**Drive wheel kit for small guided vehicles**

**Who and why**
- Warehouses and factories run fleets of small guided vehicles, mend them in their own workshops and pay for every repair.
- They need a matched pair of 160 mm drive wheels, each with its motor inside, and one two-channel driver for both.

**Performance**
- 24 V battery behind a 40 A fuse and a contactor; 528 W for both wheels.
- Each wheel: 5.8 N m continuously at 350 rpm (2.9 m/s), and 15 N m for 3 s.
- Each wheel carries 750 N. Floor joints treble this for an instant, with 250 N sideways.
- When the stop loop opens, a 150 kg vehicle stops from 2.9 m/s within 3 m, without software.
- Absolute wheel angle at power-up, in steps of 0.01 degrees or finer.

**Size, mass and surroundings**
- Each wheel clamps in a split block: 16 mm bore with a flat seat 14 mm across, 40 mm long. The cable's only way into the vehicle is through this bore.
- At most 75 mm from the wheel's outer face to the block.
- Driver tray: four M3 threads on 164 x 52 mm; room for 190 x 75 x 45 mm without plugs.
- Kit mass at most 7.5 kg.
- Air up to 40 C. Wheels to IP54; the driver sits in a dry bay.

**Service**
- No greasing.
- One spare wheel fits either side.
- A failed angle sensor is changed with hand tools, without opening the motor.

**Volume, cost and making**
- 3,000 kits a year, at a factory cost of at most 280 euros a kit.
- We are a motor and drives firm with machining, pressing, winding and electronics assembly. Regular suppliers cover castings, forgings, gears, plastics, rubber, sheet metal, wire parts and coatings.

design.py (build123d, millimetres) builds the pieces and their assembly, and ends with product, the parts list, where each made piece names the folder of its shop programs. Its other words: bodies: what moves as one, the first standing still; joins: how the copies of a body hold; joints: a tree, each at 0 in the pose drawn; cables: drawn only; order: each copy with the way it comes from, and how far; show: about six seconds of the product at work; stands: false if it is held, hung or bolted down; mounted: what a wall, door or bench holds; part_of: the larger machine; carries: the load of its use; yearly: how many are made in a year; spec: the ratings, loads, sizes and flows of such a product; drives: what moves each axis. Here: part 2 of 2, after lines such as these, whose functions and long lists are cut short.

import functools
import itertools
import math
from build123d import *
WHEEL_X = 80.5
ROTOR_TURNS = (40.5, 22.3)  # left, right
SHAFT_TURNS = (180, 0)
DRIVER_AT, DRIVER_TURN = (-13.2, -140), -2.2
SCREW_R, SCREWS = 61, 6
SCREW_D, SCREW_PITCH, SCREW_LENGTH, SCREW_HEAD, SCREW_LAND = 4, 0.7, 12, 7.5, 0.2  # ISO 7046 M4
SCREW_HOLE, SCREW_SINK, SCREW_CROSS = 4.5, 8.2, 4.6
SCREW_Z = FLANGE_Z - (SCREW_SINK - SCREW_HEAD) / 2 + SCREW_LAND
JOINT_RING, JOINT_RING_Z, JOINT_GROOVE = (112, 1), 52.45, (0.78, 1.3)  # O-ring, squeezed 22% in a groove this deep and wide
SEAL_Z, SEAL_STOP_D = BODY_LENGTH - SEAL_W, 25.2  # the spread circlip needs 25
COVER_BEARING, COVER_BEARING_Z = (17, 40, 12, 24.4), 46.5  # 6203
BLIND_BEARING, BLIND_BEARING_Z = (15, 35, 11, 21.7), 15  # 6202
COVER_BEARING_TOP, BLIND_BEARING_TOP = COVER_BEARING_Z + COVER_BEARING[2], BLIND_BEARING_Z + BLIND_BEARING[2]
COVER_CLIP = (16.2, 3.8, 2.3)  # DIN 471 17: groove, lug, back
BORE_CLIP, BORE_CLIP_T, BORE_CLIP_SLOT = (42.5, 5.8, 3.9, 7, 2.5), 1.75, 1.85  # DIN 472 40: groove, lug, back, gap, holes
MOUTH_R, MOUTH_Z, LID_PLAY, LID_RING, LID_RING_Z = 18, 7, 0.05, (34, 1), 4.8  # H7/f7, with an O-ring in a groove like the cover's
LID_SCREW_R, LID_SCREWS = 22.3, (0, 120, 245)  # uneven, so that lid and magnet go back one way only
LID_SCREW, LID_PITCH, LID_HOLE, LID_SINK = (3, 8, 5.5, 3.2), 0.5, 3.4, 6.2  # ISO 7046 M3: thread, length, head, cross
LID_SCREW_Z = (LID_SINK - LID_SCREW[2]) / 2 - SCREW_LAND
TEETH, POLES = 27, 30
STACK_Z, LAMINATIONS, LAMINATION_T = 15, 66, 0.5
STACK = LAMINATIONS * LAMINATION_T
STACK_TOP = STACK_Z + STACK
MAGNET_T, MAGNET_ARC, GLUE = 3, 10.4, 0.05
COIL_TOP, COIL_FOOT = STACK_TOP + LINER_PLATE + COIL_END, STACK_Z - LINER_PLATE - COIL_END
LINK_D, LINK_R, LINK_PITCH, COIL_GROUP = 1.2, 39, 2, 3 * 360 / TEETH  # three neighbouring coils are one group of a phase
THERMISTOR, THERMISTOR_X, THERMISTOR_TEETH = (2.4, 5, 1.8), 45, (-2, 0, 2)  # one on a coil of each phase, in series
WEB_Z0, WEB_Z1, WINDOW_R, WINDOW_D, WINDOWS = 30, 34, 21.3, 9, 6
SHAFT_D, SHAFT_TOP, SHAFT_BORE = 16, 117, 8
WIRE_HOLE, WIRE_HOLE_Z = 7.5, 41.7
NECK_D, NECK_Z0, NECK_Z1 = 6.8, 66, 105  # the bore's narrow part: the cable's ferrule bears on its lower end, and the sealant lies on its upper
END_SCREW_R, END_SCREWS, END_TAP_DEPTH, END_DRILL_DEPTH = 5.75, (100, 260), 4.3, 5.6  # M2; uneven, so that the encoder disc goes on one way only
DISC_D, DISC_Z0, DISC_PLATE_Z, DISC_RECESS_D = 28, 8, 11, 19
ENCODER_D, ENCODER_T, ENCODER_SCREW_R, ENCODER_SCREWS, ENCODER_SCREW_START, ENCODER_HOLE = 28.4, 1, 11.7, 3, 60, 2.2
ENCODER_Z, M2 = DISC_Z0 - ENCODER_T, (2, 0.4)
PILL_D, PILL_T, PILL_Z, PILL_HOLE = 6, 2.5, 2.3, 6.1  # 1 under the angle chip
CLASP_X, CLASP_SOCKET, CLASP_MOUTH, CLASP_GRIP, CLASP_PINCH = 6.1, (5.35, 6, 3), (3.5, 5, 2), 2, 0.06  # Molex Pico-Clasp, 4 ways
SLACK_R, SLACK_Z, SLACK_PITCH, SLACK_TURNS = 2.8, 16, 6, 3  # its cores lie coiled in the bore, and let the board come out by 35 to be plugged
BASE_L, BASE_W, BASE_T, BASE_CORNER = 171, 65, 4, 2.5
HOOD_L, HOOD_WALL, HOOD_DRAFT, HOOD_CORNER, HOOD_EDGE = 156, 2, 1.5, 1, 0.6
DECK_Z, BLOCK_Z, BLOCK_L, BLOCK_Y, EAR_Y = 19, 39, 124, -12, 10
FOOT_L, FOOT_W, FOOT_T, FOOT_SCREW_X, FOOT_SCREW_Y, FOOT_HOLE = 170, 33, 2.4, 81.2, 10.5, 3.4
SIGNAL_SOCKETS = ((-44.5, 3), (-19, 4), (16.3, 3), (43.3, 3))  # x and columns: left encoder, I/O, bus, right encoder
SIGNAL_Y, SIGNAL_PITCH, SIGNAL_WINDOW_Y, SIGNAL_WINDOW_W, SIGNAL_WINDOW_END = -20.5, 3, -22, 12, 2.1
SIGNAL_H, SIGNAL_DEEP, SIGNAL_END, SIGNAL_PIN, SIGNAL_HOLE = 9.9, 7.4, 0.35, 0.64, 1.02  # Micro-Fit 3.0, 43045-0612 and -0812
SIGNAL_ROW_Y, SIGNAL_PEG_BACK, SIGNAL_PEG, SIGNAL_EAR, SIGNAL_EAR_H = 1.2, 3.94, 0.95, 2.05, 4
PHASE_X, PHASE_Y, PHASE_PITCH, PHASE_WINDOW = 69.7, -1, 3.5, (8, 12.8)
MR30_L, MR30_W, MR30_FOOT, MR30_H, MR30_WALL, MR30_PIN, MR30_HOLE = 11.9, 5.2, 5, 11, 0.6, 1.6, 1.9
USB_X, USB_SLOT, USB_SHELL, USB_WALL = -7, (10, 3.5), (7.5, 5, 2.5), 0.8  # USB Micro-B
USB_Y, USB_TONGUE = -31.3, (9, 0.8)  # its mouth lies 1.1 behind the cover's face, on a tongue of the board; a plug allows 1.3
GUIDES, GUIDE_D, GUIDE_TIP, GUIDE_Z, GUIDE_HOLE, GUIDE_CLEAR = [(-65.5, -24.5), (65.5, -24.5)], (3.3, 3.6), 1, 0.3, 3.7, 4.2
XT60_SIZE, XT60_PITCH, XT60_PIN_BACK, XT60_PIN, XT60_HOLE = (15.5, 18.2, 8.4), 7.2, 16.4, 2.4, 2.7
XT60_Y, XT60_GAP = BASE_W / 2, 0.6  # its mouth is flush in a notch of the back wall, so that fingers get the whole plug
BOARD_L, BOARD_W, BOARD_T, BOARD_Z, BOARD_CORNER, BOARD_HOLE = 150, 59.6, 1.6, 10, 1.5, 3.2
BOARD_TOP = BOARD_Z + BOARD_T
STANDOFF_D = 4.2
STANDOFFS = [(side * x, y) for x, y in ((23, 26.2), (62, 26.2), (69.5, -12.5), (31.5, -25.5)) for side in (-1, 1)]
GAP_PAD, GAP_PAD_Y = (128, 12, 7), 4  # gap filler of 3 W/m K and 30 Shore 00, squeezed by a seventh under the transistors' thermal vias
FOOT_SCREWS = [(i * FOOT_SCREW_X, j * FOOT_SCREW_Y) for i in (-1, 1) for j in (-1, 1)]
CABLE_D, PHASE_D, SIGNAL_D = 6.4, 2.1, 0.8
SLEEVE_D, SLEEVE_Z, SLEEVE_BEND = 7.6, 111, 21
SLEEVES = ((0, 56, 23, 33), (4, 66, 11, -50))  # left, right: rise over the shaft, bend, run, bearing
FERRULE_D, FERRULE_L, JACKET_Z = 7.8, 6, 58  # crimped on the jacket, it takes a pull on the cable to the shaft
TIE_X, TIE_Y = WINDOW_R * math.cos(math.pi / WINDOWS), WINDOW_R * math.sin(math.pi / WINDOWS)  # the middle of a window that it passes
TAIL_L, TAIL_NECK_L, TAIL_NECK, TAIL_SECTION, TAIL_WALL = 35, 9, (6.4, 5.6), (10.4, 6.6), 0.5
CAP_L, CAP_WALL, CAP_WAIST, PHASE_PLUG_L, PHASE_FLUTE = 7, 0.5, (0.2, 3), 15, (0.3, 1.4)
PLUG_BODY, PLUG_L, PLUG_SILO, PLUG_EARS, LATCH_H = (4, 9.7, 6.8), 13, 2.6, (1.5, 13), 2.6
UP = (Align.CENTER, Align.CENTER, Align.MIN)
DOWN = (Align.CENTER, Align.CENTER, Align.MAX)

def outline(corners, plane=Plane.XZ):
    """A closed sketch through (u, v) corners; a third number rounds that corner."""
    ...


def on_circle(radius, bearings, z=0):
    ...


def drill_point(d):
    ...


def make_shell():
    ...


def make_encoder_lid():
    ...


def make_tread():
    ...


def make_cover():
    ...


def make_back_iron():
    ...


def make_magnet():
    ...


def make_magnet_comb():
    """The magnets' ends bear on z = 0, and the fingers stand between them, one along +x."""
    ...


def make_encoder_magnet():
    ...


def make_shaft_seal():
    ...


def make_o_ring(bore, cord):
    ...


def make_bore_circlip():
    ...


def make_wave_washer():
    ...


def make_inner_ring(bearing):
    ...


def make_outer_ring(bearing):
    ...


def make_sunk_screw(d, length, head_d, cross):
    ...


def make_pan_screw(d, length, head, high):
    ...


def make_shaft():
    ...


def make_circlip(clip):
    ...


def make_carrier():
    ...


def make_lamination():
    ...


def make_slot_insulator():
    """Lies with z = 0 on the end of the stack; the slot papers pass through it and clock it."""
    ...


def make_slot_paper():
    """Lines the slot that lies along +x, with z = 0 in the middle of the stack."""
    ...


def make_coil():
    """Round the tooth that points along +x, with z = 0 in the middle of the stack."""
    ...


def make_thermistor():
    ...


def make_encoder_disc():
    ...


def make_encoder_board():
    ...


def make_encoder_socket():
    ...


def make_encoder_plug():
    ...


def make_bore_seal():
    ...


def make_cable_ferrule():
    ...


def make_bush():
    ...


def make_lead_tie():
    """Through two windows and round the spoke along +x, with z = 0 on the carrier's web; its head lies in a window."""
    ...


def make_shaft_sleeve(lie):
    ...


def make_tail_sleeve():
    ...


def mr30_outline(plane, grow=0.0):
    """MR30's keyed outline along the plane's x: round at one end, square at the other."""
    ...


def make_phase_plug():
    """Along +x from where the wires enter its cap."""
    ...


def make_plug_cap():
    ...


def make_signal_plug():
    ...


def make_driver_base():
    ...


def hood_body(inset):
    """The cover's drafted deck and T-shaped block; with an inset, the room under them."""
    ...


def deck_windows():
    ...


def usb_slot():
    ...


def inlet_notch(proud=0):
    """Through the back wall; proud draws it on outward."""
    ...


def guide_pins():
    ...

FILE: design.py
def hood_room():
    lean, outside = (DECK_Z - HOOD_WALL - BASE_T) * math.tan(math.radians(HOOD_DRAFT)), -BASE_W / 2
    channel = [(outside + USB_WALL, BASE_T), (outside + HOOD_WALL + 1, BASE_T), (outside + HOOD_WALL + 1, DECK_Z - HOOD_WALL), (outside + USB_WALL + lean, DECK_Z - HOOD_WALL)]
    with BuildPart() as room:
        add(hood_body(HOOD_WALL))
        # the wall is thinner where it slides down over the USB socket
        extrude(outline(channel, Plane.YZ.offset(USB_X)), amount=USB_SLOT[0] / 2 + 1, both=True)
    return room.part


def make_driver_cover():
    notch, pins = inlet_notch(), guide_pins()
    with BuildPart() as cover:
        add(hood_body(0))
        with BuildSketch(Plane.XY.offset(BASE_T)):
            RectangleRounded(FOOT_L, FOOT_W, HOOD_CORNER)
            with Locations(*FOOT_SCREWS):
                Circle(FOOT_HOLE / 2, mode=Mode.SUBTRACT)
        extrude(amount=FOOT_T)
        add(hood_room(), mode=Mode.SUBTRACT)
        extrude(deck_windows(), amount=-HOOD_WALL, mode=Mode.SUBTRACT)
        extrude(usb_slot(), amount=HOOD_WALL + 1, dir=(0, 1, 0), mode=Mode.SUBTRACT)
        add(notch, mode=Mode.SUBTRACT)
        add(pins)
    return cover.part


def signal_pins(columns):
    """Micro-Fit pins about the middle of the housing."""
    return [((i - (columns - 1) / 2) * SIGNAL_PITCH, y) for y in (SIGNAL_ROW_Y, SIGNAL_ROW_Y - SIGNAL_PITCH) for i in range(columns)]


def signal_pegs(columns):
    return [(side * (columns + 1) / 2 * SIGNAL_PITCH, SIGNAL_ROW_Y - SIGNAL_PEG_BACK) for side in (-1, 1)]


def usb_tongue():
    half, out, edge = USB_TONGUE[0] / 2, USB_TONGUE[1], -BOARD_W / 2
    return [(USB_X - half - out, edge), (USB_X - half, edge - out), (USB_X + half, edge - out), (USB_X + half + out, edge)]


def make_driver_board():
    with BuildPart() as board:
        with BuildSketch():
            RectangleRounded(BOARD_L, BOARD_W, BOARD_CORNER)
            Polygon(*usb_tongue(), align=None)
            holes = ((STANDOFFS, BOARD_HOLE), (GUIDES, GUIDE_HOLE),
                     ([(x + u, SIGNAL_Y + v) for x, columns in SIGNAL_SOCKETS for u, v in signal_pins(columns) + signal_pegs(columns)], SIGNAL_HOLE),
                     ([(side * PHASE_X, PHASE_Y + k * PHASE_PITCH) for side in (-1, 1) for k in (-1, 0, 1)], MR30_HOLE),
                     ([(side * XT60_PITCH / 2, XT60_Y - XT60_PIN_BACK) for side in (-1, 1)], XT60_HOLE))
            for places, d in holes:
                with Locations(*places):
                    Circle(d / 2, mode=Mode.SUBTRACT)
        extrude(amount=BOARD_T)
    return board.part


def make_thermal_pad():
    with BuildPart() as pad:
        with BuildSketch():
            RectangleRounded(*GAP_PAD[:2], 1)
        extrude(amount=GAP_PAD[2])
    return pad.part


def make_standoff():
    with BuildPart() as standoff:
        Cylinder(STANDOFF_D / 2, BOARD_Z, align=UP)
        Hole(1.5)
    return standoff.part


def make_signal_socket(columns):
    wide, wall, floor = columns * SIGNAL_PITCH + 2 * SIGNAL_END, 0.6, 2.5
    ramp = [(0, SIGNAL_H - 0.5), (0, SIGNAL_H - 3.5), (-1.4, SIGNAL_H - 3.5), (-1.4, SIGNAL_H - 3)]
    with BuildPart() as socket:
        Box(wide, SIGNAL_DEEP, SIGNAL_H, align=UP)
        Box(columns * SIGNAL_PITCH + 2 * SIGNAL_EAR, SIGNAL_DEEP, SIGNAL_EAR_H, align=UP)
        with Locations(*signal_pegs(columns)):
            Cylinder(SIGNAL_PEG / 2, BOARD_T + 1.5, align=DOWN)
        extrude(outline([(y - SIGNAL_DEEP / 2, z) for y, z in ramp], Plane.YZ), amount=0.7, both=True)
        with Locations((0, -0.15, floor)):
            Box(wide - 2 * wall, SIGNAL_DEEP - 2 * wall, SIGNAL_H, align=UP, mode=Mode.SUBTRACT)
        with Locations(*[(x, y, -BOARD_T - 1.5) for x, y in signal_pins(columns)]):
            Box(SIGNAL_PIN, SIGNAL_PIN, SIGNAL_H + 1, align=UP)
    return socket.part


def make_phase_socket():
    with BuildPart() as socket:
        extrude(mr30_outline(Plane.XY), amount=MR30_FOOT, dir=(0, 0, 1))
        extrude(mr30_outline(Plane.XY, -MR30_WALL), amount=MR30_H, dir=(0, 0, 1))
        with GridLocations(PHASE_PITCH, 0, 3, 1):
            Cylinder(MR30_PIN / 2, BOARD_T + 1.5, align=DOWN)
        with Locations((0, 0, MR30_H)), GridLocations(PHASE_PITCH, 0, 3, 1):
            CounterSinkHole(MR30_PIN / 2, 1.3, depth=MR30_H - MR30_FOOT)
    return socket.part


def make_battery_inlet():
    """Its mouth at y = 0 faces +y."""
    wide, long, high = XT60_SIZE
    keyed = lambda w: [(-wide / 2 + w, w), (wide / 2 - 2.5, w), (wide / 2 - w, 2.5), (wide / 2 - w, high - 2.5), (wide / 2 - 2.5, high - w), (-wide / 2 + w, high - w)]
    with BuildPart() as inlet:
        extrude(outline(keyed(0)), amount=long, dir=(0, -1, 0))
        extrude(outline(keyed(0.8)), amount=8, dir=(0, -1, 0), mode=Mode.SUBTRACT)
        with BuildSketch(Plane.XZ.offset(1)):
            with Locations((0, high / 2)), GridLocations(XT60_PITCH, 0, 2, 1):
                Circle(1.75)
        extrude(amount=8)
        with Locations((0, -XT60_PIN_BACK, 1)), GridLocations(XT60_PITCH, 0, 2, 1):
            Cylinder(XT60_PIN / 2, BOARD_T + 2.5, align=DOWN)
    return inlet.part


def make_usb_socket():
    """Its mouth at y = 0 faces -y."""
    wide, long, high = USB_SHELL
    with BuildPart() as socket:
        with BuildSketch(Plane.XZ):
            with Locations((0, high / 2)):
                RectangleRounded(wide, high, 0.6)
        extrude(amount=-long)
        with BuildSketch(Plane.XZ):
            with Locations((0, high / 2)):
                RectangleRounded(wide - 0.6, high - 0.6, 0.3)
                Rectangle(5, 0.6, mode=Mode.SUBTRACT)
        extrude(amount=-3.5, mode=Mode.SUBTRACT)
    return socket.part


# ---------------------------------------------------------------- places
WHEELS = (-WHEEL_X, WHEEL_X)
ROTORS = [Location((x, 0, 0), (0, 0, turn)) for x, turn in zip(WHEELS, ROTOR_TURNS)]
STATORS = [Location((x, 0, 0), (0, 0, turn)) for x, turn in zip(WHEELS, SHAFT_TURNS)]
SLEEVE_PLACES = [Location((x, 0, 0), (0, 0, lie[3])) for x, lie in zip(WHEELS, SLEEVES)]
DRIVER = Location((*DRIVER_AT, 0), (0, 0, DRIVER_TURN))
THERMISTOR_PLACES = on_circle(THERMISTOR_X, [tooth * 360 / TEETH for tooth in THERMISTOR_TEETH], COIL_TOP)
TIE_PLACE = Pos(TIE_X, 0, WEB_Z1)
COMB_TURN = Rot(0, 0, (MAGNET_ARC - 360 / POLES) / 2)


def lying(at, bearing, rise=0, roll=0):
    """The place of a plug or sleeve whose +x runs on along its lead."""
    return Pos(*at) * Rot(0, 0, bearing) * Rot(0, -rise, 0) * Rot(roll, 0, 0)


PHASE_PLUGS = [lying((-125, -76, 5.8), 192, 0, 30), lying((-176.5, -98, MR30_W / 2 + CAP_WALL), 191)]
TAILS = [lying((-66, -90.5, 16), 173, 38), lying((-114.5, -94.5, 4.3), 195)]
SIGNAL_PLUGS = [lying((-98, -89, 42), 236, 16, 0), lying((-154, -105.7, PLUG_BODY[2] / 2 + LATCH_H), 192)]


def round_of(count, radius, z, start=0):
    return [Rot(0, 0, start + k * 360 / count) * Pos(radius, 0, z) for k in range(count)]


if __name__ == "__main__":
    shell, tread, cover, back_iron, magnet = make_shell(), make_tread(), make_cover(), make_back_iron(), make_magnet()
    encoder_magnet, shaft_seal, wave_washer, comb, lid = make_encoder_magnet(), make_shaft_seal(), make_wave_washer(), make_magnet_comb(), make_encoder_lid()
    cover_screw, lid_screw = make_sunk_screw(SCREW_D, SCREW_LENGTH, SCREW_HEAD, SCREW_CROSS), make_sunk_screw(*LID_SCREW)
    cover_inner, cover_outer = make_inner_ring(COVER_BEARING), make_outer_ring(COVER_BEARING)
    blind_inner, blind_outer = make_inner_ring(BLIND_BEARING), make_outer_ring(BLIND_BEARING)
    shaft, carrier, cover_clip = make_shaft(), make_carrier(), make_circlip(COVER_CLIP)
    lamination, insulator, coil, thermistor = make_lamination(), make_slot_insulator(), make_coil(), make_thermistor()
    disc, encoder_board, encoder_socket, encoder_plug = make_encoder_disc(), make_encoder_board(), make_encoder_socket(), make_encoder_plug()
    m2_screw, m3_screw = make_pan_screw(2, 5, 4, 1.6), make_pan_screw(3, 6, 5.6, 2.4)
    bore_seal, tail_sleeve, phase_plug, plug_cap, signal_plug = make_bore_seal(), make_tail_sleeve(), make_phase_plug(), make_plug_cap(), make_signal_plug()
    standoff, six_way, phase_socket = make_standoff(), make_signal_socket(3), make_phase_socket()
    paper, bore_clip, joint_ring, lid_ring = make_slot_paper(), make_bore_circlip(), make_o_ring(*JOINT_RING), make_o_ring(*LID_RING)
    bush, ferrule, lead_tie = make_bush(), make_cable_ferrule(), make_lead_tie()
    socket_place = Pos(CLASP_X, 0, DISC_Z0 + CLASP_SOCKET[2] / 2)
    assembly = Compound(children=[
        *[at * shaft for at in STATORS],  # Shaft
        *[at * carrier for at in STATORS],  # Stator carrier
        *[at * Pos(0, 0, STACK_Z + k * LAMINATION_T) * lamination for at in STATORS for k in range(LAMINATIONS)],  # Lamination
        *[at * end * insulator for at in STATORS for end in (Pos(0, 0, STACK_Z) * Rot(180, 0, 0), Pos(0, 0, STACK_TOP))],  # Slot insulator
        *[at * slot * paper for at in STATORS for slot in round_of(TEETH, 0, STACK_Z + STACK / 2, 180 / TEETH)],  # Slot paper
        *[at * tooth * coil for at in STATORS for tooth in round_of(TEETH, 0, STACK_Z + STACK / 2)],  # Coil
        *[at * place * thermistor for at in STATORS for place in THERMISTOR_PLACES],  # Thermistor
        *[at * Pos(0, 0, BLIND_BEARING_Z) * blind_inner for at in STATORS],  # Blind bearing inner ring
        *[at * Pos(0, 0, BLIND_BEARING_TOP) * wave_washer for at in STATORS],  # Wave washer
        *[at * Pos(0, 0, COVER_BEARING_Z) * cover_inner for at in STATORS],  # Cover bearing inner ring
        *[at * Pos(0, 0, COVER_BEARING_TOP) * cover_clip for at in STATORS],  # Cover circlip
        *[at * disc for at in STATORS],  # Encoder disc
        *[at * hole * Rot(180, 0, 0) * m2_screw for at in STATORS for hole in on_circle(END_SCREW_R, END_SCREWS, DISC_PLATE_Z)],  # Disc screw
        *[at * Pos(0, 0, DISC_Z0) * Rot(180, 0, 0) * encoder_board for at in STATORS],  # Encoder board
        *[at * socket_place * encoder_socket for at in STATORS],  # Encoder socket
        *[at * socket_place * encoder_plug for at in STATORS],  # Encoder plug
        *[at * hole * Rot(180, 0, 0) * m2_screw for at in STATORS for hole in round_of(ENCODER_SCREWS, ENCODER_SCREW_R, ENCODER_Z, ENCODER_SCREW_START)],  # Encoder screw
        *[at * Pos(0, 0, NECK_Z0 + drill_point(SHAFT_BORE - FERRULE_D)) * ferrule for at in STATORS],  # Cable ferrule
        *[at * Pos(0, 0, NECK_Z1) * bore_seal for at in STATORS],  # Bore seal
        *[at * Pos(SHAFT_BORE / 2, 0, WIRE_HOLE_Z) * Rot(0, 90, 0) * bush for at in STATORS],  # Phase bush
        *[at * Pos(0, 0, DISC_PLATE_Z) * bush for at in STATORS],  # Encoder bush
        *[at * TIE_PLACE * lead_tie for at in STATORS],  # Lead tie
        SLEEVE_PLACES[0] * make_shaft_sleeve(SLEEVES[0]),  # Left shaft sleeve-1
        SLEEVE_PLACES[1] * make_shaft_sleeve(SLEEVES[1]),  # Right shaft sleeve-1
        *[at * tail_sleeve for at in TAILS],  # Tail sleeve
        *[at * phase_plug for at in PHASE_PLUGS],  # Phase plug
        *[at * plug_cap for at in PHASE_PLUGS],  # Phase plug cap
        *[at * signal_plug for at in SIGNAL_PLUGS],  # Signal plug
        *[at * shell for at in ROTORS],  # Shell
        *[at * tread for at in ROTORS],  # Tread
        *[at * back_iron for at in ROTORS],  # Back iron
        *[at * pole * magnet for at in ROTORS for pole in round_of(POLES, 0, STACK_Z)],  # Magnet
        *[at * COMB_TURN * end * comb for at in ROTORS for end in (Pos(0, 0, STACK_Z), Pos(0, 0, STACK_TOP) * Rot(180, 0, 0))],  # Magnet comb
        *[at * lid for at in ROTORS],  # Encoder lid
        *[at * Pos(0, 0, LID_RING_Z) * lid_ring for at in ROTORS],  # Lid O-ring
        *[at * hole * Rot(180, 0, 0) * lid_screw for at in ROTORS for hole in on_circle(LID_SCREW_R, LID_SCREWS, LID_SCREW_Z)],  # Lid screw
        *[at * Pos(0, 0, PILL_Z) * encoder_magnet for at in ROTORS],  # Encoder magnet
        *[at * Pos(0, 0, BLIND_BEARING_Z) * blind_outer for at in ROTORS],  # Blind bearing outer ring
        *[at * Pos(0, 0, COVER_BEARING_Z) * cover_outer for at in ROTORS],  # Cover bearing outer ring
        *[at * cover for at in ROTORS],  # Cover
        *[at * Pos(0, 0, COVER_BEARING_Z - BORE_CLIP_T) * bore_clip for at in ROTORS],  # Bore circlip
        *[at * Pos(0, 0, JOINT_RING_Z) * joint_ring for at in ROTORS],  # Cover O-ring
        *[at * Pos(0, 0, SEAL_Z) * shaft_seal for at in ROTORS],  # Shaft seal
        *[at * hole * cover_screw for at in ROTORS for hole in round_of(SCREWS, SCREW_R, SCREW_Z)],  # Cover screw
        DRIVER * make_driver_base(),  # Driver base-1
        *[DRIVER * Pos(x, y, 0) * standoff for x, y in STANDOFFS],  # Standoff
        DRIVER * Pos(0, GAP_PAD_Y, BASE_T) * make_thermal_pad(),  # Thermal pad-1
        DRIVER * Pos(0, 0, BOARD_Z) * make_driver_board(),  # Driver board-1
        *[DRIVER * Pos(x, SIGNAL_Y, BOARD_TOP) * six_way for x, columns in SIGNAL_SOCKETS if columns == 3],  # Signal socket
        DRIVER * Pos(SIGNAL_SOCKETS[1][0], SIGNAL_Y, BOARD_TOP) * make_signal_socket(4),  # IO socket-1
        *[DRIVER * Pos(side * PHASE_X, PHASE_Y, BOARD_TOP) * Rot(0, 0, 90) * phase_socket for side in (-1, 1)],  # Phase socket
        DRIVER * Pos(0, XT60_Y, BOARD_TOP) * make_battery_inlet(),  # Battery inlet-1
        DRIVER * Pos(USB_X, USB_Y, BOARD_TOP) * make_usb_socket(),  # USB socket-1
        *[DRIVER * Pos(x, y, BOARD_TOP) * m3_screw for x, y in STANDOFFS],  # Board screw
        DRIVER * make_driver_cover(),  # Driver cover-1
        *[DRIVER * Pos(x, y, BASE_T + FOOT_T) * m3_screw for x, y in FOOT_SCREWS],  # Driver screw
    ])


# ---------------------------------------------------------------- cable ways, as (point, direction)
def steered(start, heading, *moves):
    """From start along heading; a number runs straight on, and (heading, radius) bends to that heading."""
    at, way = Vector(start), Vector(heading).normalized()
    points = [(at, way)]
    for move in moves:
        if isinstance(move, tuple):
            goal = Vector(move[0]).normalized()
            for new in ((way + goal).normalized(), goal):
                at += (way + new).normalized() * 2 * move[1] * math.sin(math.radians(way.get_angle(new)) / 2)
                way = new
                points.append((at, way))
        else:
            at += way * move
            points.append((at, way))
    return points


def draped(first, between, last):
    """A smooth run from one (point, direction) through plain points to another."""
    points = [first[0], *map(Vector, between), last[0]]
    run = [0, *itertools.accumulate((b - a).length for a, b in zip(points, points[1:]))]
    curve = Edge.make_spline(points, tangents=[first[1], last[1]], parameters=run, scale=False)
    count = max(2, round(curve.length / 14))
    return [(curve @ (k / count), curve % (k / count)) for k in range(1, count + 1)]


def placed(place, points):
    return [((place * Pos(at)).position, (place * Pos(at + way)).position - (place * Pos(at)).position) for at, way in points]


def along(place, x, y=0, z=0):
    return placed(place, [(Vector(x, y, z), Vector(1, 0, 0))])


def toward(bearing, rise=0):
    return Vector(1, 0, 0).rotate(Axis.Y, -rise).rotate(Axis.Z, bearing)


def cable(d, finish, points):
    return {"d": d, "finish": finish, "through": [["fixed", [round(v, 2) for v in at], [round(v, 3) for v in way]] for at, way in points]}


LOOPS = ([(-25, 27, 158), (3, 22, 152), (33, 9, 141), (58, -4, 126), (75, -19, 108), (81.5, -37, 92), (76, -56, 76), (60, -74, 56), (38, -81, 34), (13.5, -84, 16), (-12, -85.5, 6)],
         [(106.5, -42, 148), (116.5, -66.5, 138), (123, -81.5, 108), (123.5, -87, 62), (113.5, -90, 28), (90, -89, 10), (65, -89, 4), (33, -93, 3.3)])
JACKET_ENDS = [lying((-30, -86, 4), 180), lying((-50, -95, 3.3), 178)]
PHASE_RUNS = ([(-73, -81, 3), (-97, -75.5, 3.5)], [(-90, -87, 1.5), (-133, -89.5, 1.5)])
SIGNAL_RUNS = ([(-47, -85, 13)], [(-88, -91.5, 4.5)])
PHASE_COLOURS, SIGNAL_COLOURS = ("blue", "green", "yellow"), ("red", "black", "blue", "green", "yellow", "white")
WIRE_BEND, CORE_BEND, DOWNWARD, UPWARD = 6.5, 4, (0, 0, -1), (0, 0, 1)
LEAD_Z, LEAD_SPREAD, LEAD_FAN = WEB_Z1 + PHASE_D / 2 + 0.1, 15, 82  # the leads' middle on the web; the outer ones' bearings there and over the coils


def tied_down(drop, side):
    """The bends that take a lead from the bush down under the tie, onto the carrier's web and up its wall."""
    dip, bearing = math.degrees(math.acos(1 - drop / (2 * WIRE_BEND))), LEAD_SPREAD * side
    return [(way, WIRE_BEND) for way in (toward(bearing, -dip), toward(bearing), UPWARD)]


def wheel_cables(k):
    stator, end, tail, cables = STATORS[k], JACKET_ENDS[k], TAILS[k], []
    rise, bend, run, _ = SLEEVES[k]
    way = placed(SLEEVE_PLACES[k], steered((0, 0, JACKET_Z), UPWARD, SLEEVE_Z - JACKET_Z, SHAFT_TOP + rise - SLEEVE_Z, (toward(0, 90 - bend), SLEEVE_BEND), run))
    cables.append(cable(CABLE_D, "black rubber", way + draped(way[-1], LOOPS[k], along(end, 0)[0])))
    for side, colour in zip((-1, 0, 1), PHASE_COLOURS):
        # in the wheel: through the cross hole and under the tie to the first coil of each phase, where it is soldered, sleeved and varnished fast
        x, level = (0.3, WIRE_HOLE_Z - 1.1) if side else (-0.6, WIRE_HOLE_Z - 2.2)
        way = steered((x, 2 * side, JACKET_Z), DOWNWARD, JACKET_Z - level - WIRE_BEND, (toward(0), WIRE_BEND), 3.7 if side else 5.5,
                      *tied_down(level - LEAD_Z, side), 5.9, (toward(LEAD_FAN * side), WIRE_BEND), 10 if side else 3, (toward(LEAD_FAN * side, -20), WIRE_BEND), 2)
        cables.append(cable(PHASE_D, f"{colour} plastic", placed(stator, way)))
        start, plug = along(end, 0, 2.2 * side, -1.2), along(PHASE_PLUGS[k], -2, PHASE_PITCH * side)
        between = [(x, y - 2.4 * side, z) for x, y, z in PHASE_RUNS[k]]
        cables.append(cable(PHASE_D, f"{colour} plastic", start + draped(start[0], between, plug[0]) + along(PHASE_PLUGS[k], CAP_L - 2, PHASE_PITCH * side)))
    # on the lower end turns: each phase runs on through its three groups of coils, and the star point joins their ends
    links = [(side * COIL_GROUP, 6) for side in (-1, 0, 1)] + [(5 * COIL_GROUP, 2)]
    for n, (first, groups) in enumerate(links):
        bearings = [first + step * COIL_GROUP / 2 for step in range(2 * groups + 1)]
        way = [(toward(a) * (LINK_R + n * LINK_PITCH) + Vector(0, 0, COIL_FOOT - LINK_D / 2), toward(a + 90)) for a in bearings]
        cables.append(cable(LINK_D, "copper", placed(stator, way)))
    for n, colour in enumerate(SIGNAL_COLOURS):
        column, row = n % 3 - 1, n // 3 - 0.5
        start, neck = along(end, 0, 1.2 * column, 1.3 + 1.2 * row), along(tail, 0, 1.3 * column, 1.3 * row)
        between = [(x, y - 1.4 * column, z + 1.4 * row) for x, y, z in SIGNAL_RUNS[k]]
        plug = [point for x in (0, PLUG_BODY[0] - 2) for point in along(SIGNAL_PLUGS[k], x, SIGNAL_PITCH * column, SIGNAL_PITCH * row)]
        cables.append(cable(SIGNAL_D, f"{colour} plastic", start + draped(start[0], between, neck[0]) + along(tail, TAIL_L - 3, 2.6 * column, 2.6 * row) + plug))
    # the encoder's four cores go on down the bore, in a coil that gives slack; the thermistors' pair leaves with the phases
    for n, colour in enumerate(SIGNAL_COLOURS[:4]):
        y, first = (n - 1.5) * 0.9, 90 * n - 135
        start = steered((CLASP_X - CLASP_GRIP, y, DISC_Z0 + CLASP_SOCKET[2] / 2), (-1, 0, 0), (UPWARD, CORE_BEND))
        climb = math.degrees(math.atan(SLACK_PITCH / (2 * math.pi * SLACK_R)))
        slack = [(toward(a) * SLACK_R + Vector(0, 0, SLACK_Z + SLACK_PITCH * (a - first) / 360), toward(a + 90, climb)) for a in range(first, first + 360 * SLACK_TURNS + 1, 90)]
        cables.append(cable(SIGNAL_D, f"{colour} plastic", placed(stator, start + slack + steered((abs(y) / 3 - 2.4, y, WIRE_HOLE_Z), UPWARD, JACKET_Z - WIRE_HOLE_Z))))
    middle = THERMISTOR[2] / 2
    for side, colour in zip((-1, 1), SIGNAL_COLOURS[4:]):
        bead, level = THERMISTOR_PLACES[1 + side], WIRE_HOLE_Z - 0.6
        way = steered((2, 0.45 * side, JACKET_Z), DOWNWARD, JACKET_Z - level - CORE_BEND, (toward(0), CORE_BEND), 5.2,
                      *tied_down(level - LEAD_Z - SIGNAL_D / 2, side), 7.6, (toward(50 * side), CORE_BEND), 6)
        cables.append(cable(SIGNAL_D, f"{colour} plastic", placed(stator, way + along(bead, -THERMISTOR[0] / 2, 0, middle))))
        turn, end = Rot(0, 0, 90 * side), THERMISTOR[1] / 2
        cables.append(cable(SIGNAL_D, "black plastic", placed(stator, along(THERMISTOR_PLACES[1] * turn, end, 0, middle) + along(bead * turn, -end, 0, middle))))
    return cables


# ---------------------------------------------------------------- product
SIDES = ("Left", "Right")


def copies(name, each, k):
    """The copies of a piece that belong to wheel k."""
    return [f"{name}-{k * each + n + 1}" for n in range(each)]


def rotor_copies(k):
    single = ("Shell", "Tread", "Back iron", "Encoder lid", "Encoder magnet", "Lid O-ring", "Blind bearing outer ring", "Cover bearing outer ring", "Cover", "Shaft seal",
              "Bore circlip", "Cover O-ring")
    several = (("Magnet", POLES), ("Magnet comb", 2), ("Cover screw", SCREWS), ("Lid screw", len(LID_SCREWS)))
    return [f"{name}-{k + 1}" for name in single] + [copy for name, each in several for copy in copies(name, each, k)]


def wheel_joins(k):
    pairs = (("Tread", "Shell", "overmould"), ("Encoder magnet", "Encoder lid", "glue"), ("Shaft seal", "Cover", "press"),
             ("Cover bearing outer ring", "Cover", "press"), ("Blind bearing outer ring", "Shell", "press"),  # both with retaining compound
             ("Back iron", "Shell", "press"), ("Stator carrier", "Shaft", "press"),  # both knurled
             ("Encoder socket", "Encoder board", "solder"),
             ("Encoder plug", "Encoder socket", "press"),  # the connector's own friction lock
             ("Bore seal", "Shaft", "glue"), ("Phase bush", "Shaft", "glue"), ("Encoder bush", "Encoder disc", "glue"), ("Lead tie", "Stator carrier", "tie"),
             ("Cover circlip", "Shaft", "snap"), ("Bore circlip", "Cover", "snap"))
    sheets, coils = copies("Lamination", LAMINATIONS, k), copies("Coil", TEETH, k)
    return ([[f"{a}-{k + 1}", f"{b}-{k + 1}", how] for a, b, how in pairs]
            + [[f"{SIDES[k]} shaft sleeve-1", f"Bore seal-{k + 1}", "glue"]]  # set in the wet sealant
            + [[piece, f"Back iron-{k + 1}", "glue"] for piece in copies("Magnet", POLES, k) + copies("Magnet comb", 2, k)]
            + [[sheet, f"Stator carrier-{k + 1}", "press"] for sheet in sheets]  # as one core, which its pegs hold together and its tabs key
            + [[coil, copies("Slot insulator", 2, k)[1], "tie"] for coil in coils]  # wound tight round tooth and both plates
            + [[paper, coil, "glue"] for paper, coil in zip(copies("Slot paper", TEETH, k), coils)]  # impregnating varnish
            + [[bead, coils[tooth], "glue"] for bead, tooth in zip(copies("Thermistor", len(THERMISTOR_TEETH), k), THERMISTOR_TEETH)])


def put(names, way, travel):
    return {"put": [names] if isinstance(names, str) else names, "from": list(way), "travel": travel}


def wheel_order(k):
    n, side, out = k + 1, SIDES[k], toward(SHAFT_TURNS[k])
    (lower, upper), combs, sheets = copies("Slot insulator", 2, k), copies("Magnet comb", 2, k), copies("Lamination", LAMINATIONS, k)
    return [
        {"group": f"rotor {n}", "steps": [
            {"put": [f"Shell-{n}"]}, put(f"Tread-{n}", DOWNWARD, 55), put(f"Back iron-{n}", UPWARD, 45), put([f"Blind bearing inner ring-{n}", f"Blind bearing outer ring-{n}"], UPWARD, 45),
            put(combs[0], UPWARD, 45), put(copies("Magnet", POLES, k), UPWARD, 45), put(combs[1], UPWARD, 15)]},
        {"group": f"core {n}", "steps": [  # the die's last station stacks and locks the sheets, and the core leaves the press as one piece
            {"put": sheets[:1]}, *[put(sheet, UPWARD, 2) for sheet in sheets[1:]]]},
        {"group": f"stator {n}", "steps": [
            {"put": [f"Stator carrier-{n}"]}, put(f"@core {n}", UPWARD, 40), put(copies("Slot paper", TEETH, k), UPWARD, 40), put(lower, DOWNWARD, 12), put(upper, UPWARD, 10),
            *[{"put": copies("Coil", TEETH, k)[first::3], "in_place": "wound"} for first in range(3)], put(copies("Thermistor", len(THERMISTOR_TEETH), k), UPWARD, 10)]},
        {"group": f"axle {n}", "steps": [  # the cable comes with its ferrule and encoder plug on, and is drawn in from the inner end; grease holds the wave washer
            {"put": [f"Shaft-{n}"]}, put(f"Phase bush-{n}", out, 10), put(f"Cable ferrule-{n}", DOWNWARD, 60), {"put": [f"Bore seal-{n}"], "in_place": "poured"},
            put(f"@stator {n}", DOWNWARD, 50), {"put": [f"Lead tie-{n}"], "in_place": "tied"}, put(f"Wave washer-{n}", DOWNWARD, 20)]},
        {"group": f"cover {n}", "steps": [{"put": [f"Cover-{n}"]}, put([f"Cover bearing inner ring-{n}", f"Cover bearing outer ring-{n}"], DOWNWARD, 20),
                                          put(f"Bore circlip-{n}", DOWNWARD, 10), put(f"Cover O-ring-{n}", DOWNWARD, 15)]},
        {"group": f"encoder {n}", "steps": [{"put": [f"Encoder board-{n}"]}, put(f"Encoder socket-{n}", UPWARD, 6), put(f"Encoder plug-{n}", -out, 22)]},
        {"group": f"lid {n}", "steps": [{"put": [f"Encoder lid-{n}"]}, put(f"Encoder magnet-{n}", UPWARD, 10), put(f"Lid O-ring-{n}", UPWARD, 10)]},
        {"group": f"wheel {n}", "steps": [
            {"put": [f"@rotor {n}"]}, put(f"@axle {n}", UPWARD, 60), put(f"@cover {n}", UPWARD, 80), put(copies("Cover screw", SCREWS, k), UPWARD, 20),
            put(f"Cover circlip-{n}", UPWARD, 65), put(f"Shaft seal-{n}", UPWARD, 65),
            # the encoder goes in last, from the blind side, and is plugged outside the wheel on its cores' slack
            put(f"Encoder disc-{n}", DOWNWARD, 20), put(f"Encoder bush-{n}", DOWNWARD, 20), put(copies("Disc screw", len(END_SCREWS), k), DOWNWARD, 20), put(f"@encoder {n}", DOWNWARD, 15),
            put(copies("Encoder screw", ENCODER_SCREWS, k), DOWNWARD, 15), put(f"@lid {n}", DOWNWARD, 10), put(copies("Lid screw", len(LID_SCREWS), k), DOWNWARD, 15)]},
        put(f"@wheel {n}", UPWARD, 70),
        {"put": [f"{side} shaft sleeve-1", f"Tail sleeve-{n}"], "in_place": "threaded"},
        put([f"Phase plug-{n}", f"Phase plug cap-{n}"], (-1, 0, 0), 20), put(f"Signal plug-{n}", (0, -1, 0), 20)]


ON_BOARD = [*copies("Signal socket", 3, 0), "IO socket-1", *copies("Phase socket", 2, 0), "Battery inlet-1", "USB socket-1"]
POSTS = copies("Standoff", len(STANDOFFS), 0)
DRIVER_ORDER = [
    {"group": "power board", "steps": [{"put": ["Driver board-1"]}, put(ON_BOARD, UPWARD, 10)]},
    {"group": "driver", "steps": [
        {"put": ["Driver base-1"]}, put(POSTS, DOWNWARD, 15), put("Thermal pad-1", UPWARD, 15), put("@power board", UPWARD, 20),
        put(copies("Board screw", len(STANDOFFS), 0), UPWARD, 20), put("Driver cover-1", UPWARD, 30), put(copies("Driver screw", len(FOOT_SCREWS), 0), UPWARD, 40)]},
    put("@driver", UPWARD, 45)]
WHEEL_NAMES = ("left wheel", "right wheel")
RATED_NM, PEAK_NM, RATED_RPM, WHEEL_LOAD = 5.8, 15, 350, 750


def bought(name, material, finish, grams, **more):
    return {"bought": name, "material": material, "finish": finish, "grams": grams, **more}


product = {
    "name": "AGV hub motor wheel pair with two-channel driver",
    "yearly": 3000,
    "pieces": {
        "Shell": {"folder": "shell", "material": "aluminium A380", "finish": "#46474c paint"},
        "Tread": {"folder": "tread", "material": "rubber", "finish": "#dc3c40 rubber"},
        "Cover": {"folder": "cover", "material": "aluminium A380", "finish": "#46474c paint"},
        "Back iron": {"folder": "back_iron", "material": "mild steel S235", "finish": "zinc steel"},
        "Shaft": {"folder": "shaft", "material": "alloy steel 42CrMo4", "finish": "blackened steel"},
        "Stator carrier": {"folder": "stator_carrier", "material": "aluminium A380", "finish": "aluminium"},
        "Lamination": {"folder": "lamination", "material": "electrical steel M400-50A", "finish": "steel"},
        "Slot insulator": {"folder": "slot_insulator", "material": "PA6-GF30", "finish": "#e8e2d0 plastic"},
        "Magnet comb": {"folder": "magnet_comb", "material": "PA6-GF30", "finish": "black plastic"},
        "Encoder lid": {"folder": "encoder_lid", "material": "aluminium 6061-T6", "finish": "#46474c paint"},
        "Encoder disc": {"folder": "encoder_disc", "material": "aluminium 6061-T6", "finish": "aluminium"},
        "Encoder board": {"folder": "encoder_board", "material": "FR4", "finish": "green plastic"},
        "Driver base": {"folder": "driver_base", "material": "aluminium 5052-H32", "finish": "aluminium"},
        "Driver cover": {"folder": "driver_cover", "material": "PC-ABS V0", "finish": "white plastic"},
        "Driver board": {"folder": "driver_board", "material": "FR4", "finish": "black plastic"},
        "Thermal pad": {"folder": "thermal_pad", "material": "silicone", "finish": "grey rubber"},
        "Coil": bought("enamelled copper winding wire 5 x 0.63, class F, 9 turns", "copper", "copper", 11.1),
        "Slot paper": bought("aramid slot liner 0.25 x 36, preformed", "card", "#e8e2d0 plastic", 0.2),  # aramid paper
        "Magnet": bought("NdFeB arc magnet N38SH 9.4 x 3 x 33, nickel plated", "steel", "nickel", 6.9),
        "Encoder magnet": {"bought": "MAGNET 6x2.5"},  # magnetised across its diameter
        "Thermistor": bought("PTC thermistor DIN 44082, 145 C, one bead of a triplet", "epoxy", "black plastic", 0.1),
        "Cover bearing inner ring": {"bought": "BEARING 6203"},
        "Cover bearing outer ring": {"bought": "BEARING 6203"},
        "Blind bearing inner ring": {"bought": "BEARING 6202"},
        "Blind bearing outer ring": {"bought": "BEARING 6202"},

        "Cover circlip": bought("shaft circlip DIN 471 17 x 1, groove 16.2 x 1.1", "spring steel", "blackened spring steel", 0.8),
        "Wave washer": bought("wave spring washer 15 x 22 x 0.25, for 15 mm shaft, 35 N", "spring steel", "bright steel", 0.39, flexible=True),
        "Bore circlip": bought("bore circlip DIN 472 40 x 1.75, groove 42.5 x 1.85", "spring steel", "blackened spring steel", 5),
        "Cover O-ring": {"bought": "ORING 112x1"},  # stretched over the spigot into its groove
        "Lid O-ring": {"bought": "ORING 34x1"},
        "Shaft seal": bought("rotary shaft seal 17 x 26 x 5, type A, nbr", "rubber", "black rubber", 3.5),
        "Cover screw": bought("ISO7046 M4x12 countersunk cross-recess screw with locking patch", "steel", "blackened steel", 1.3,
                              threads=[{"male": True, "d": SCREW_D, "pitch": SCREW_PITCH, "from": [0, 0, -2], "to": [0, 0, -SCREW_LENGTH]}]),
        "Lid screw": bought("ISO7046 M3x8 countersunk cross-recess screw with locking patch", "steel", "blackened steel", 0.5,
                            threads=[{"male": True, "d": LID_SCREW[0], "pitch": LID_PITCH, "from": [0, 0, -1.5], "to": [0, 0, -LID_SCREW[1]]}]),
        # these four kinds of screw go in with threadlocker that suits plastics
        "Disc screw": {"bought": "ISO7045 M2x5"},
        "Encoder screw": {"bought": "ISO7045 M2x5"},
        "Board screw": {"bought": "ISO7045 M3x6"},
        "Driver screw": {"bought": "ISO7045 M3x6", "finish": "blackened steel"},
        "Standoff": {"bought": "STANDOFF M3x10"},
        "Encoder socket": bought("Molex Pico-Clasp socket 202396-0407, 4 ways, 1 A, 105 C", "PA6", "white plastic", 0.1),
        "Encoder plug": bought("Molex Pico-Clasp plug 501330-0400, 4 ways, 1 A, 105 C", "PA6", "white plastic", 0.1),
        "Cable ferrule": bought("crimp ferrule 7.8 x 6, for 6.4 cable", "brass C260", "brass", 0.8),
        "Lead tie": bought("cable tie 2.5 x 100, nylon PA46, 80 N, 150 C", "PA6", "#e8e2d0 plastic", 0.2),  # PA46, weighed as PA6
        "Bore seal": bought("two-part flexible polyurethane potting compound", "rubber", "black rubber", 0.2),  # let in at the shaft's mouth, before the sleeve is pushed down on it
        "Phase bush": bought("silicone-glass sleeving 6.7 x 0.4, cut to 7", "silicone", "white rubber", 0.1),
        "Encoder bush": bought("silicone-glass sleeving 6.7 x 0.4, cut to 7", "silicone", "white rubber", 0.1),
        # heat-shrink tube is polyolefin
        "Left shaft sleeve": bought("heat-shrink tube 9/4.5 x 50", "rubber", "black rubber", 0.9),
        "Right shaft sleeve": bought("heat-shrink tube 9/4.5 x 45", "rubber", "black rubber", 0.8),
        "Tail sleeve": bought("heat-shrink tube 12/6 x 35", "rubber", "black rubber", 0.6),
        "Phase plug": bought("Amass MR30-M plug with cap, 3 pins, 15 A, 30 A peak", "PA6", "#f0c030 plastic", 1.5),
        "Phase plug cap": bought("Amass MR30-M plug with cap, 3 pins, 15 A, 30 A peak", "PA6", "grey plastic", 0.3),
        "Signal plug": bought("Micro-Fit 3.0 plug 43025-0600, 6 ways, 5 A", "PA6", "black plastic", 1),
        "Signal socket": bought("Micro-Fit 3.0 upright socket 43045-0612, 6 ways, 5 A", "PA6", "black plastic", 1.1),
        "IO socket": bought("Micro-Fit 3.0 upright socket 43045-0812, 8 ways, 5 A", "PA6", "black plastic", 1.4),
        "Phase socket": bought("Amass MR30-FB socket, 3 pins, 15 A, 30 A peak", "PA6", "#f0b020 plastic", 1.6),
        "Battery inlet": bought("Amass XT60PW-M battery connector, 24 V, 30 A, 60 A peak", "PA6", "#f0c030 plastic", 4.5),
        "USB socket": bought("USB Micro-B socket, Molex 105017, 5 pins", "stainless steel 304", "dark grey steel", 0.3),
    },
    "bodies": {"fixed": ["Shaft-1", "Shaft-2", "Driver base-1"], **{name: rotor_copies(k) for k, name in enumerate(WHEEL_NAMES)}},
    "joins": [*wheel_joins(0), *wheel_joins(1), ["Thermal pad-1", "Driver base-1", "glue"], *[[post, "Driver base-1", "press"] for post in POSTS],
              *[[part, "Driver board-1", "solder"] for part in ON_BOARD]],
    "joints": [{"name": name, "type": "hinge", "on": "fixed", "moves": name, "at": [x, 0, STACK_Z + STACK / 2], "axis": [0, 0, 1]} for name, x in zip(WHEEL_NAMES, WHEELS)],
    "drives": [{"joint": name, "by": [copies("Coil", TEETH, k)[0], copies("Magnet", POLES, k)[0]], "rated": RATED_NM, "peak": PEAK_NM, "speed": RATED_RPM * 6, "brake": False}
               for k, name in enumerate(WHEEL_NAMES)],
    # Rails. 24 V from the vehicle's battery, behind its 40 A fuse and its contactor, at the XT60 inlet, 22 A rated and under 50 A at peak torque; from it, on the driver board,
    #   12 V 0.1 A (gate drivers) and 5 V 0.4 A (encoders) by step-down converters, and 3.3 V 0.2 A (controller, amplifiers, transceivers) from the 5 V.
    # Motors: left on bridge Q1-Q6 and socket J2, right on Q7-Q12 and J3; three 1.5 mm2 cores each, 11 A rated and 28 A at peak torque, yellow U, green V, blue W.
    #   Rated torque loses 40 W in the copper and 5 W in the iron; at 1.8 K/W the winding settles 81 K over the air, at 121 C in a 40 C vehicle, within class F.
    #   Peak torque at a standstill heats a phase by 4.3 K/s; the driver allows it for 3 s, counting each phase's current, and any one of the three thermistors trips it at 145 C.
    # Encoders (5 V, ground, RS485 A and B) and thermistors (one pair): six 0.08 mm2 cores in the same cable, to J4 left and J7 right.
    #   Each encoder's 5 V has its own 0.3 A limiter. Its chips bear 125 C and its plug 105 C; it runs at about 80 C, and under 100 C in a 40 C vehicle.
    # Stop: the vehicle's 24 V stop loop enters at J5. When it opens, a buffer cuts the controller off from all six gate drivers, and resistors turn the low transistors on:
    #   the shorted windings can't drive, and brake 150 kg from 2.9 m/s in 2.6 m, warming by 3 K. The contactor opens after that; there is no holding brake.
    # Braking: its energy goes to the battery. If that doesn't take it, a comparator shorts the windings in the same way at 32 V.
    #   The surge diode clamps at 48 V, under the 50 V capacitors, 80 V transistors and 65 V converters.
    "cables": wheel_cables(0) + wheel_cables(1),
    "order": wheel_order(0) + wheel_order(1) + DRIVER_ORDER,
    "show": [{"move": {"left wheel": 540, "right wheel": -540}, "seconds": 2}, {"move": {"left wheel": 810, "right wheel": -270}, "seconds": 1.2},
             {"move": {"left wheel": 1260, "right wheel": -450}, "seconds": 1.4}, {"move": {"left wheel": 720, "right wheel": 0}, "seconds": 1.6}],
    "stands": False,
    "mounted": ["Shaft-1", "Shaft-2", "Driver base-1"],
    "part_of": "automated guided vehicle",
    "carries": [{"on": [f"Tread-{k + 1}"], "newtons": WHEEL_LOAD, "way": [0, 1, 0]} for k in range(2)],
    "spec": {"grams": 6500,
             "volts": 24, "watts": 528, "ip": 54,  # only the wheels are IP54; the driver is open and lives inside the vehicle
             "loads": [{"joint": name, "newton_metres": PEAK_NM} for name in WHEEL_NAMES]},
}
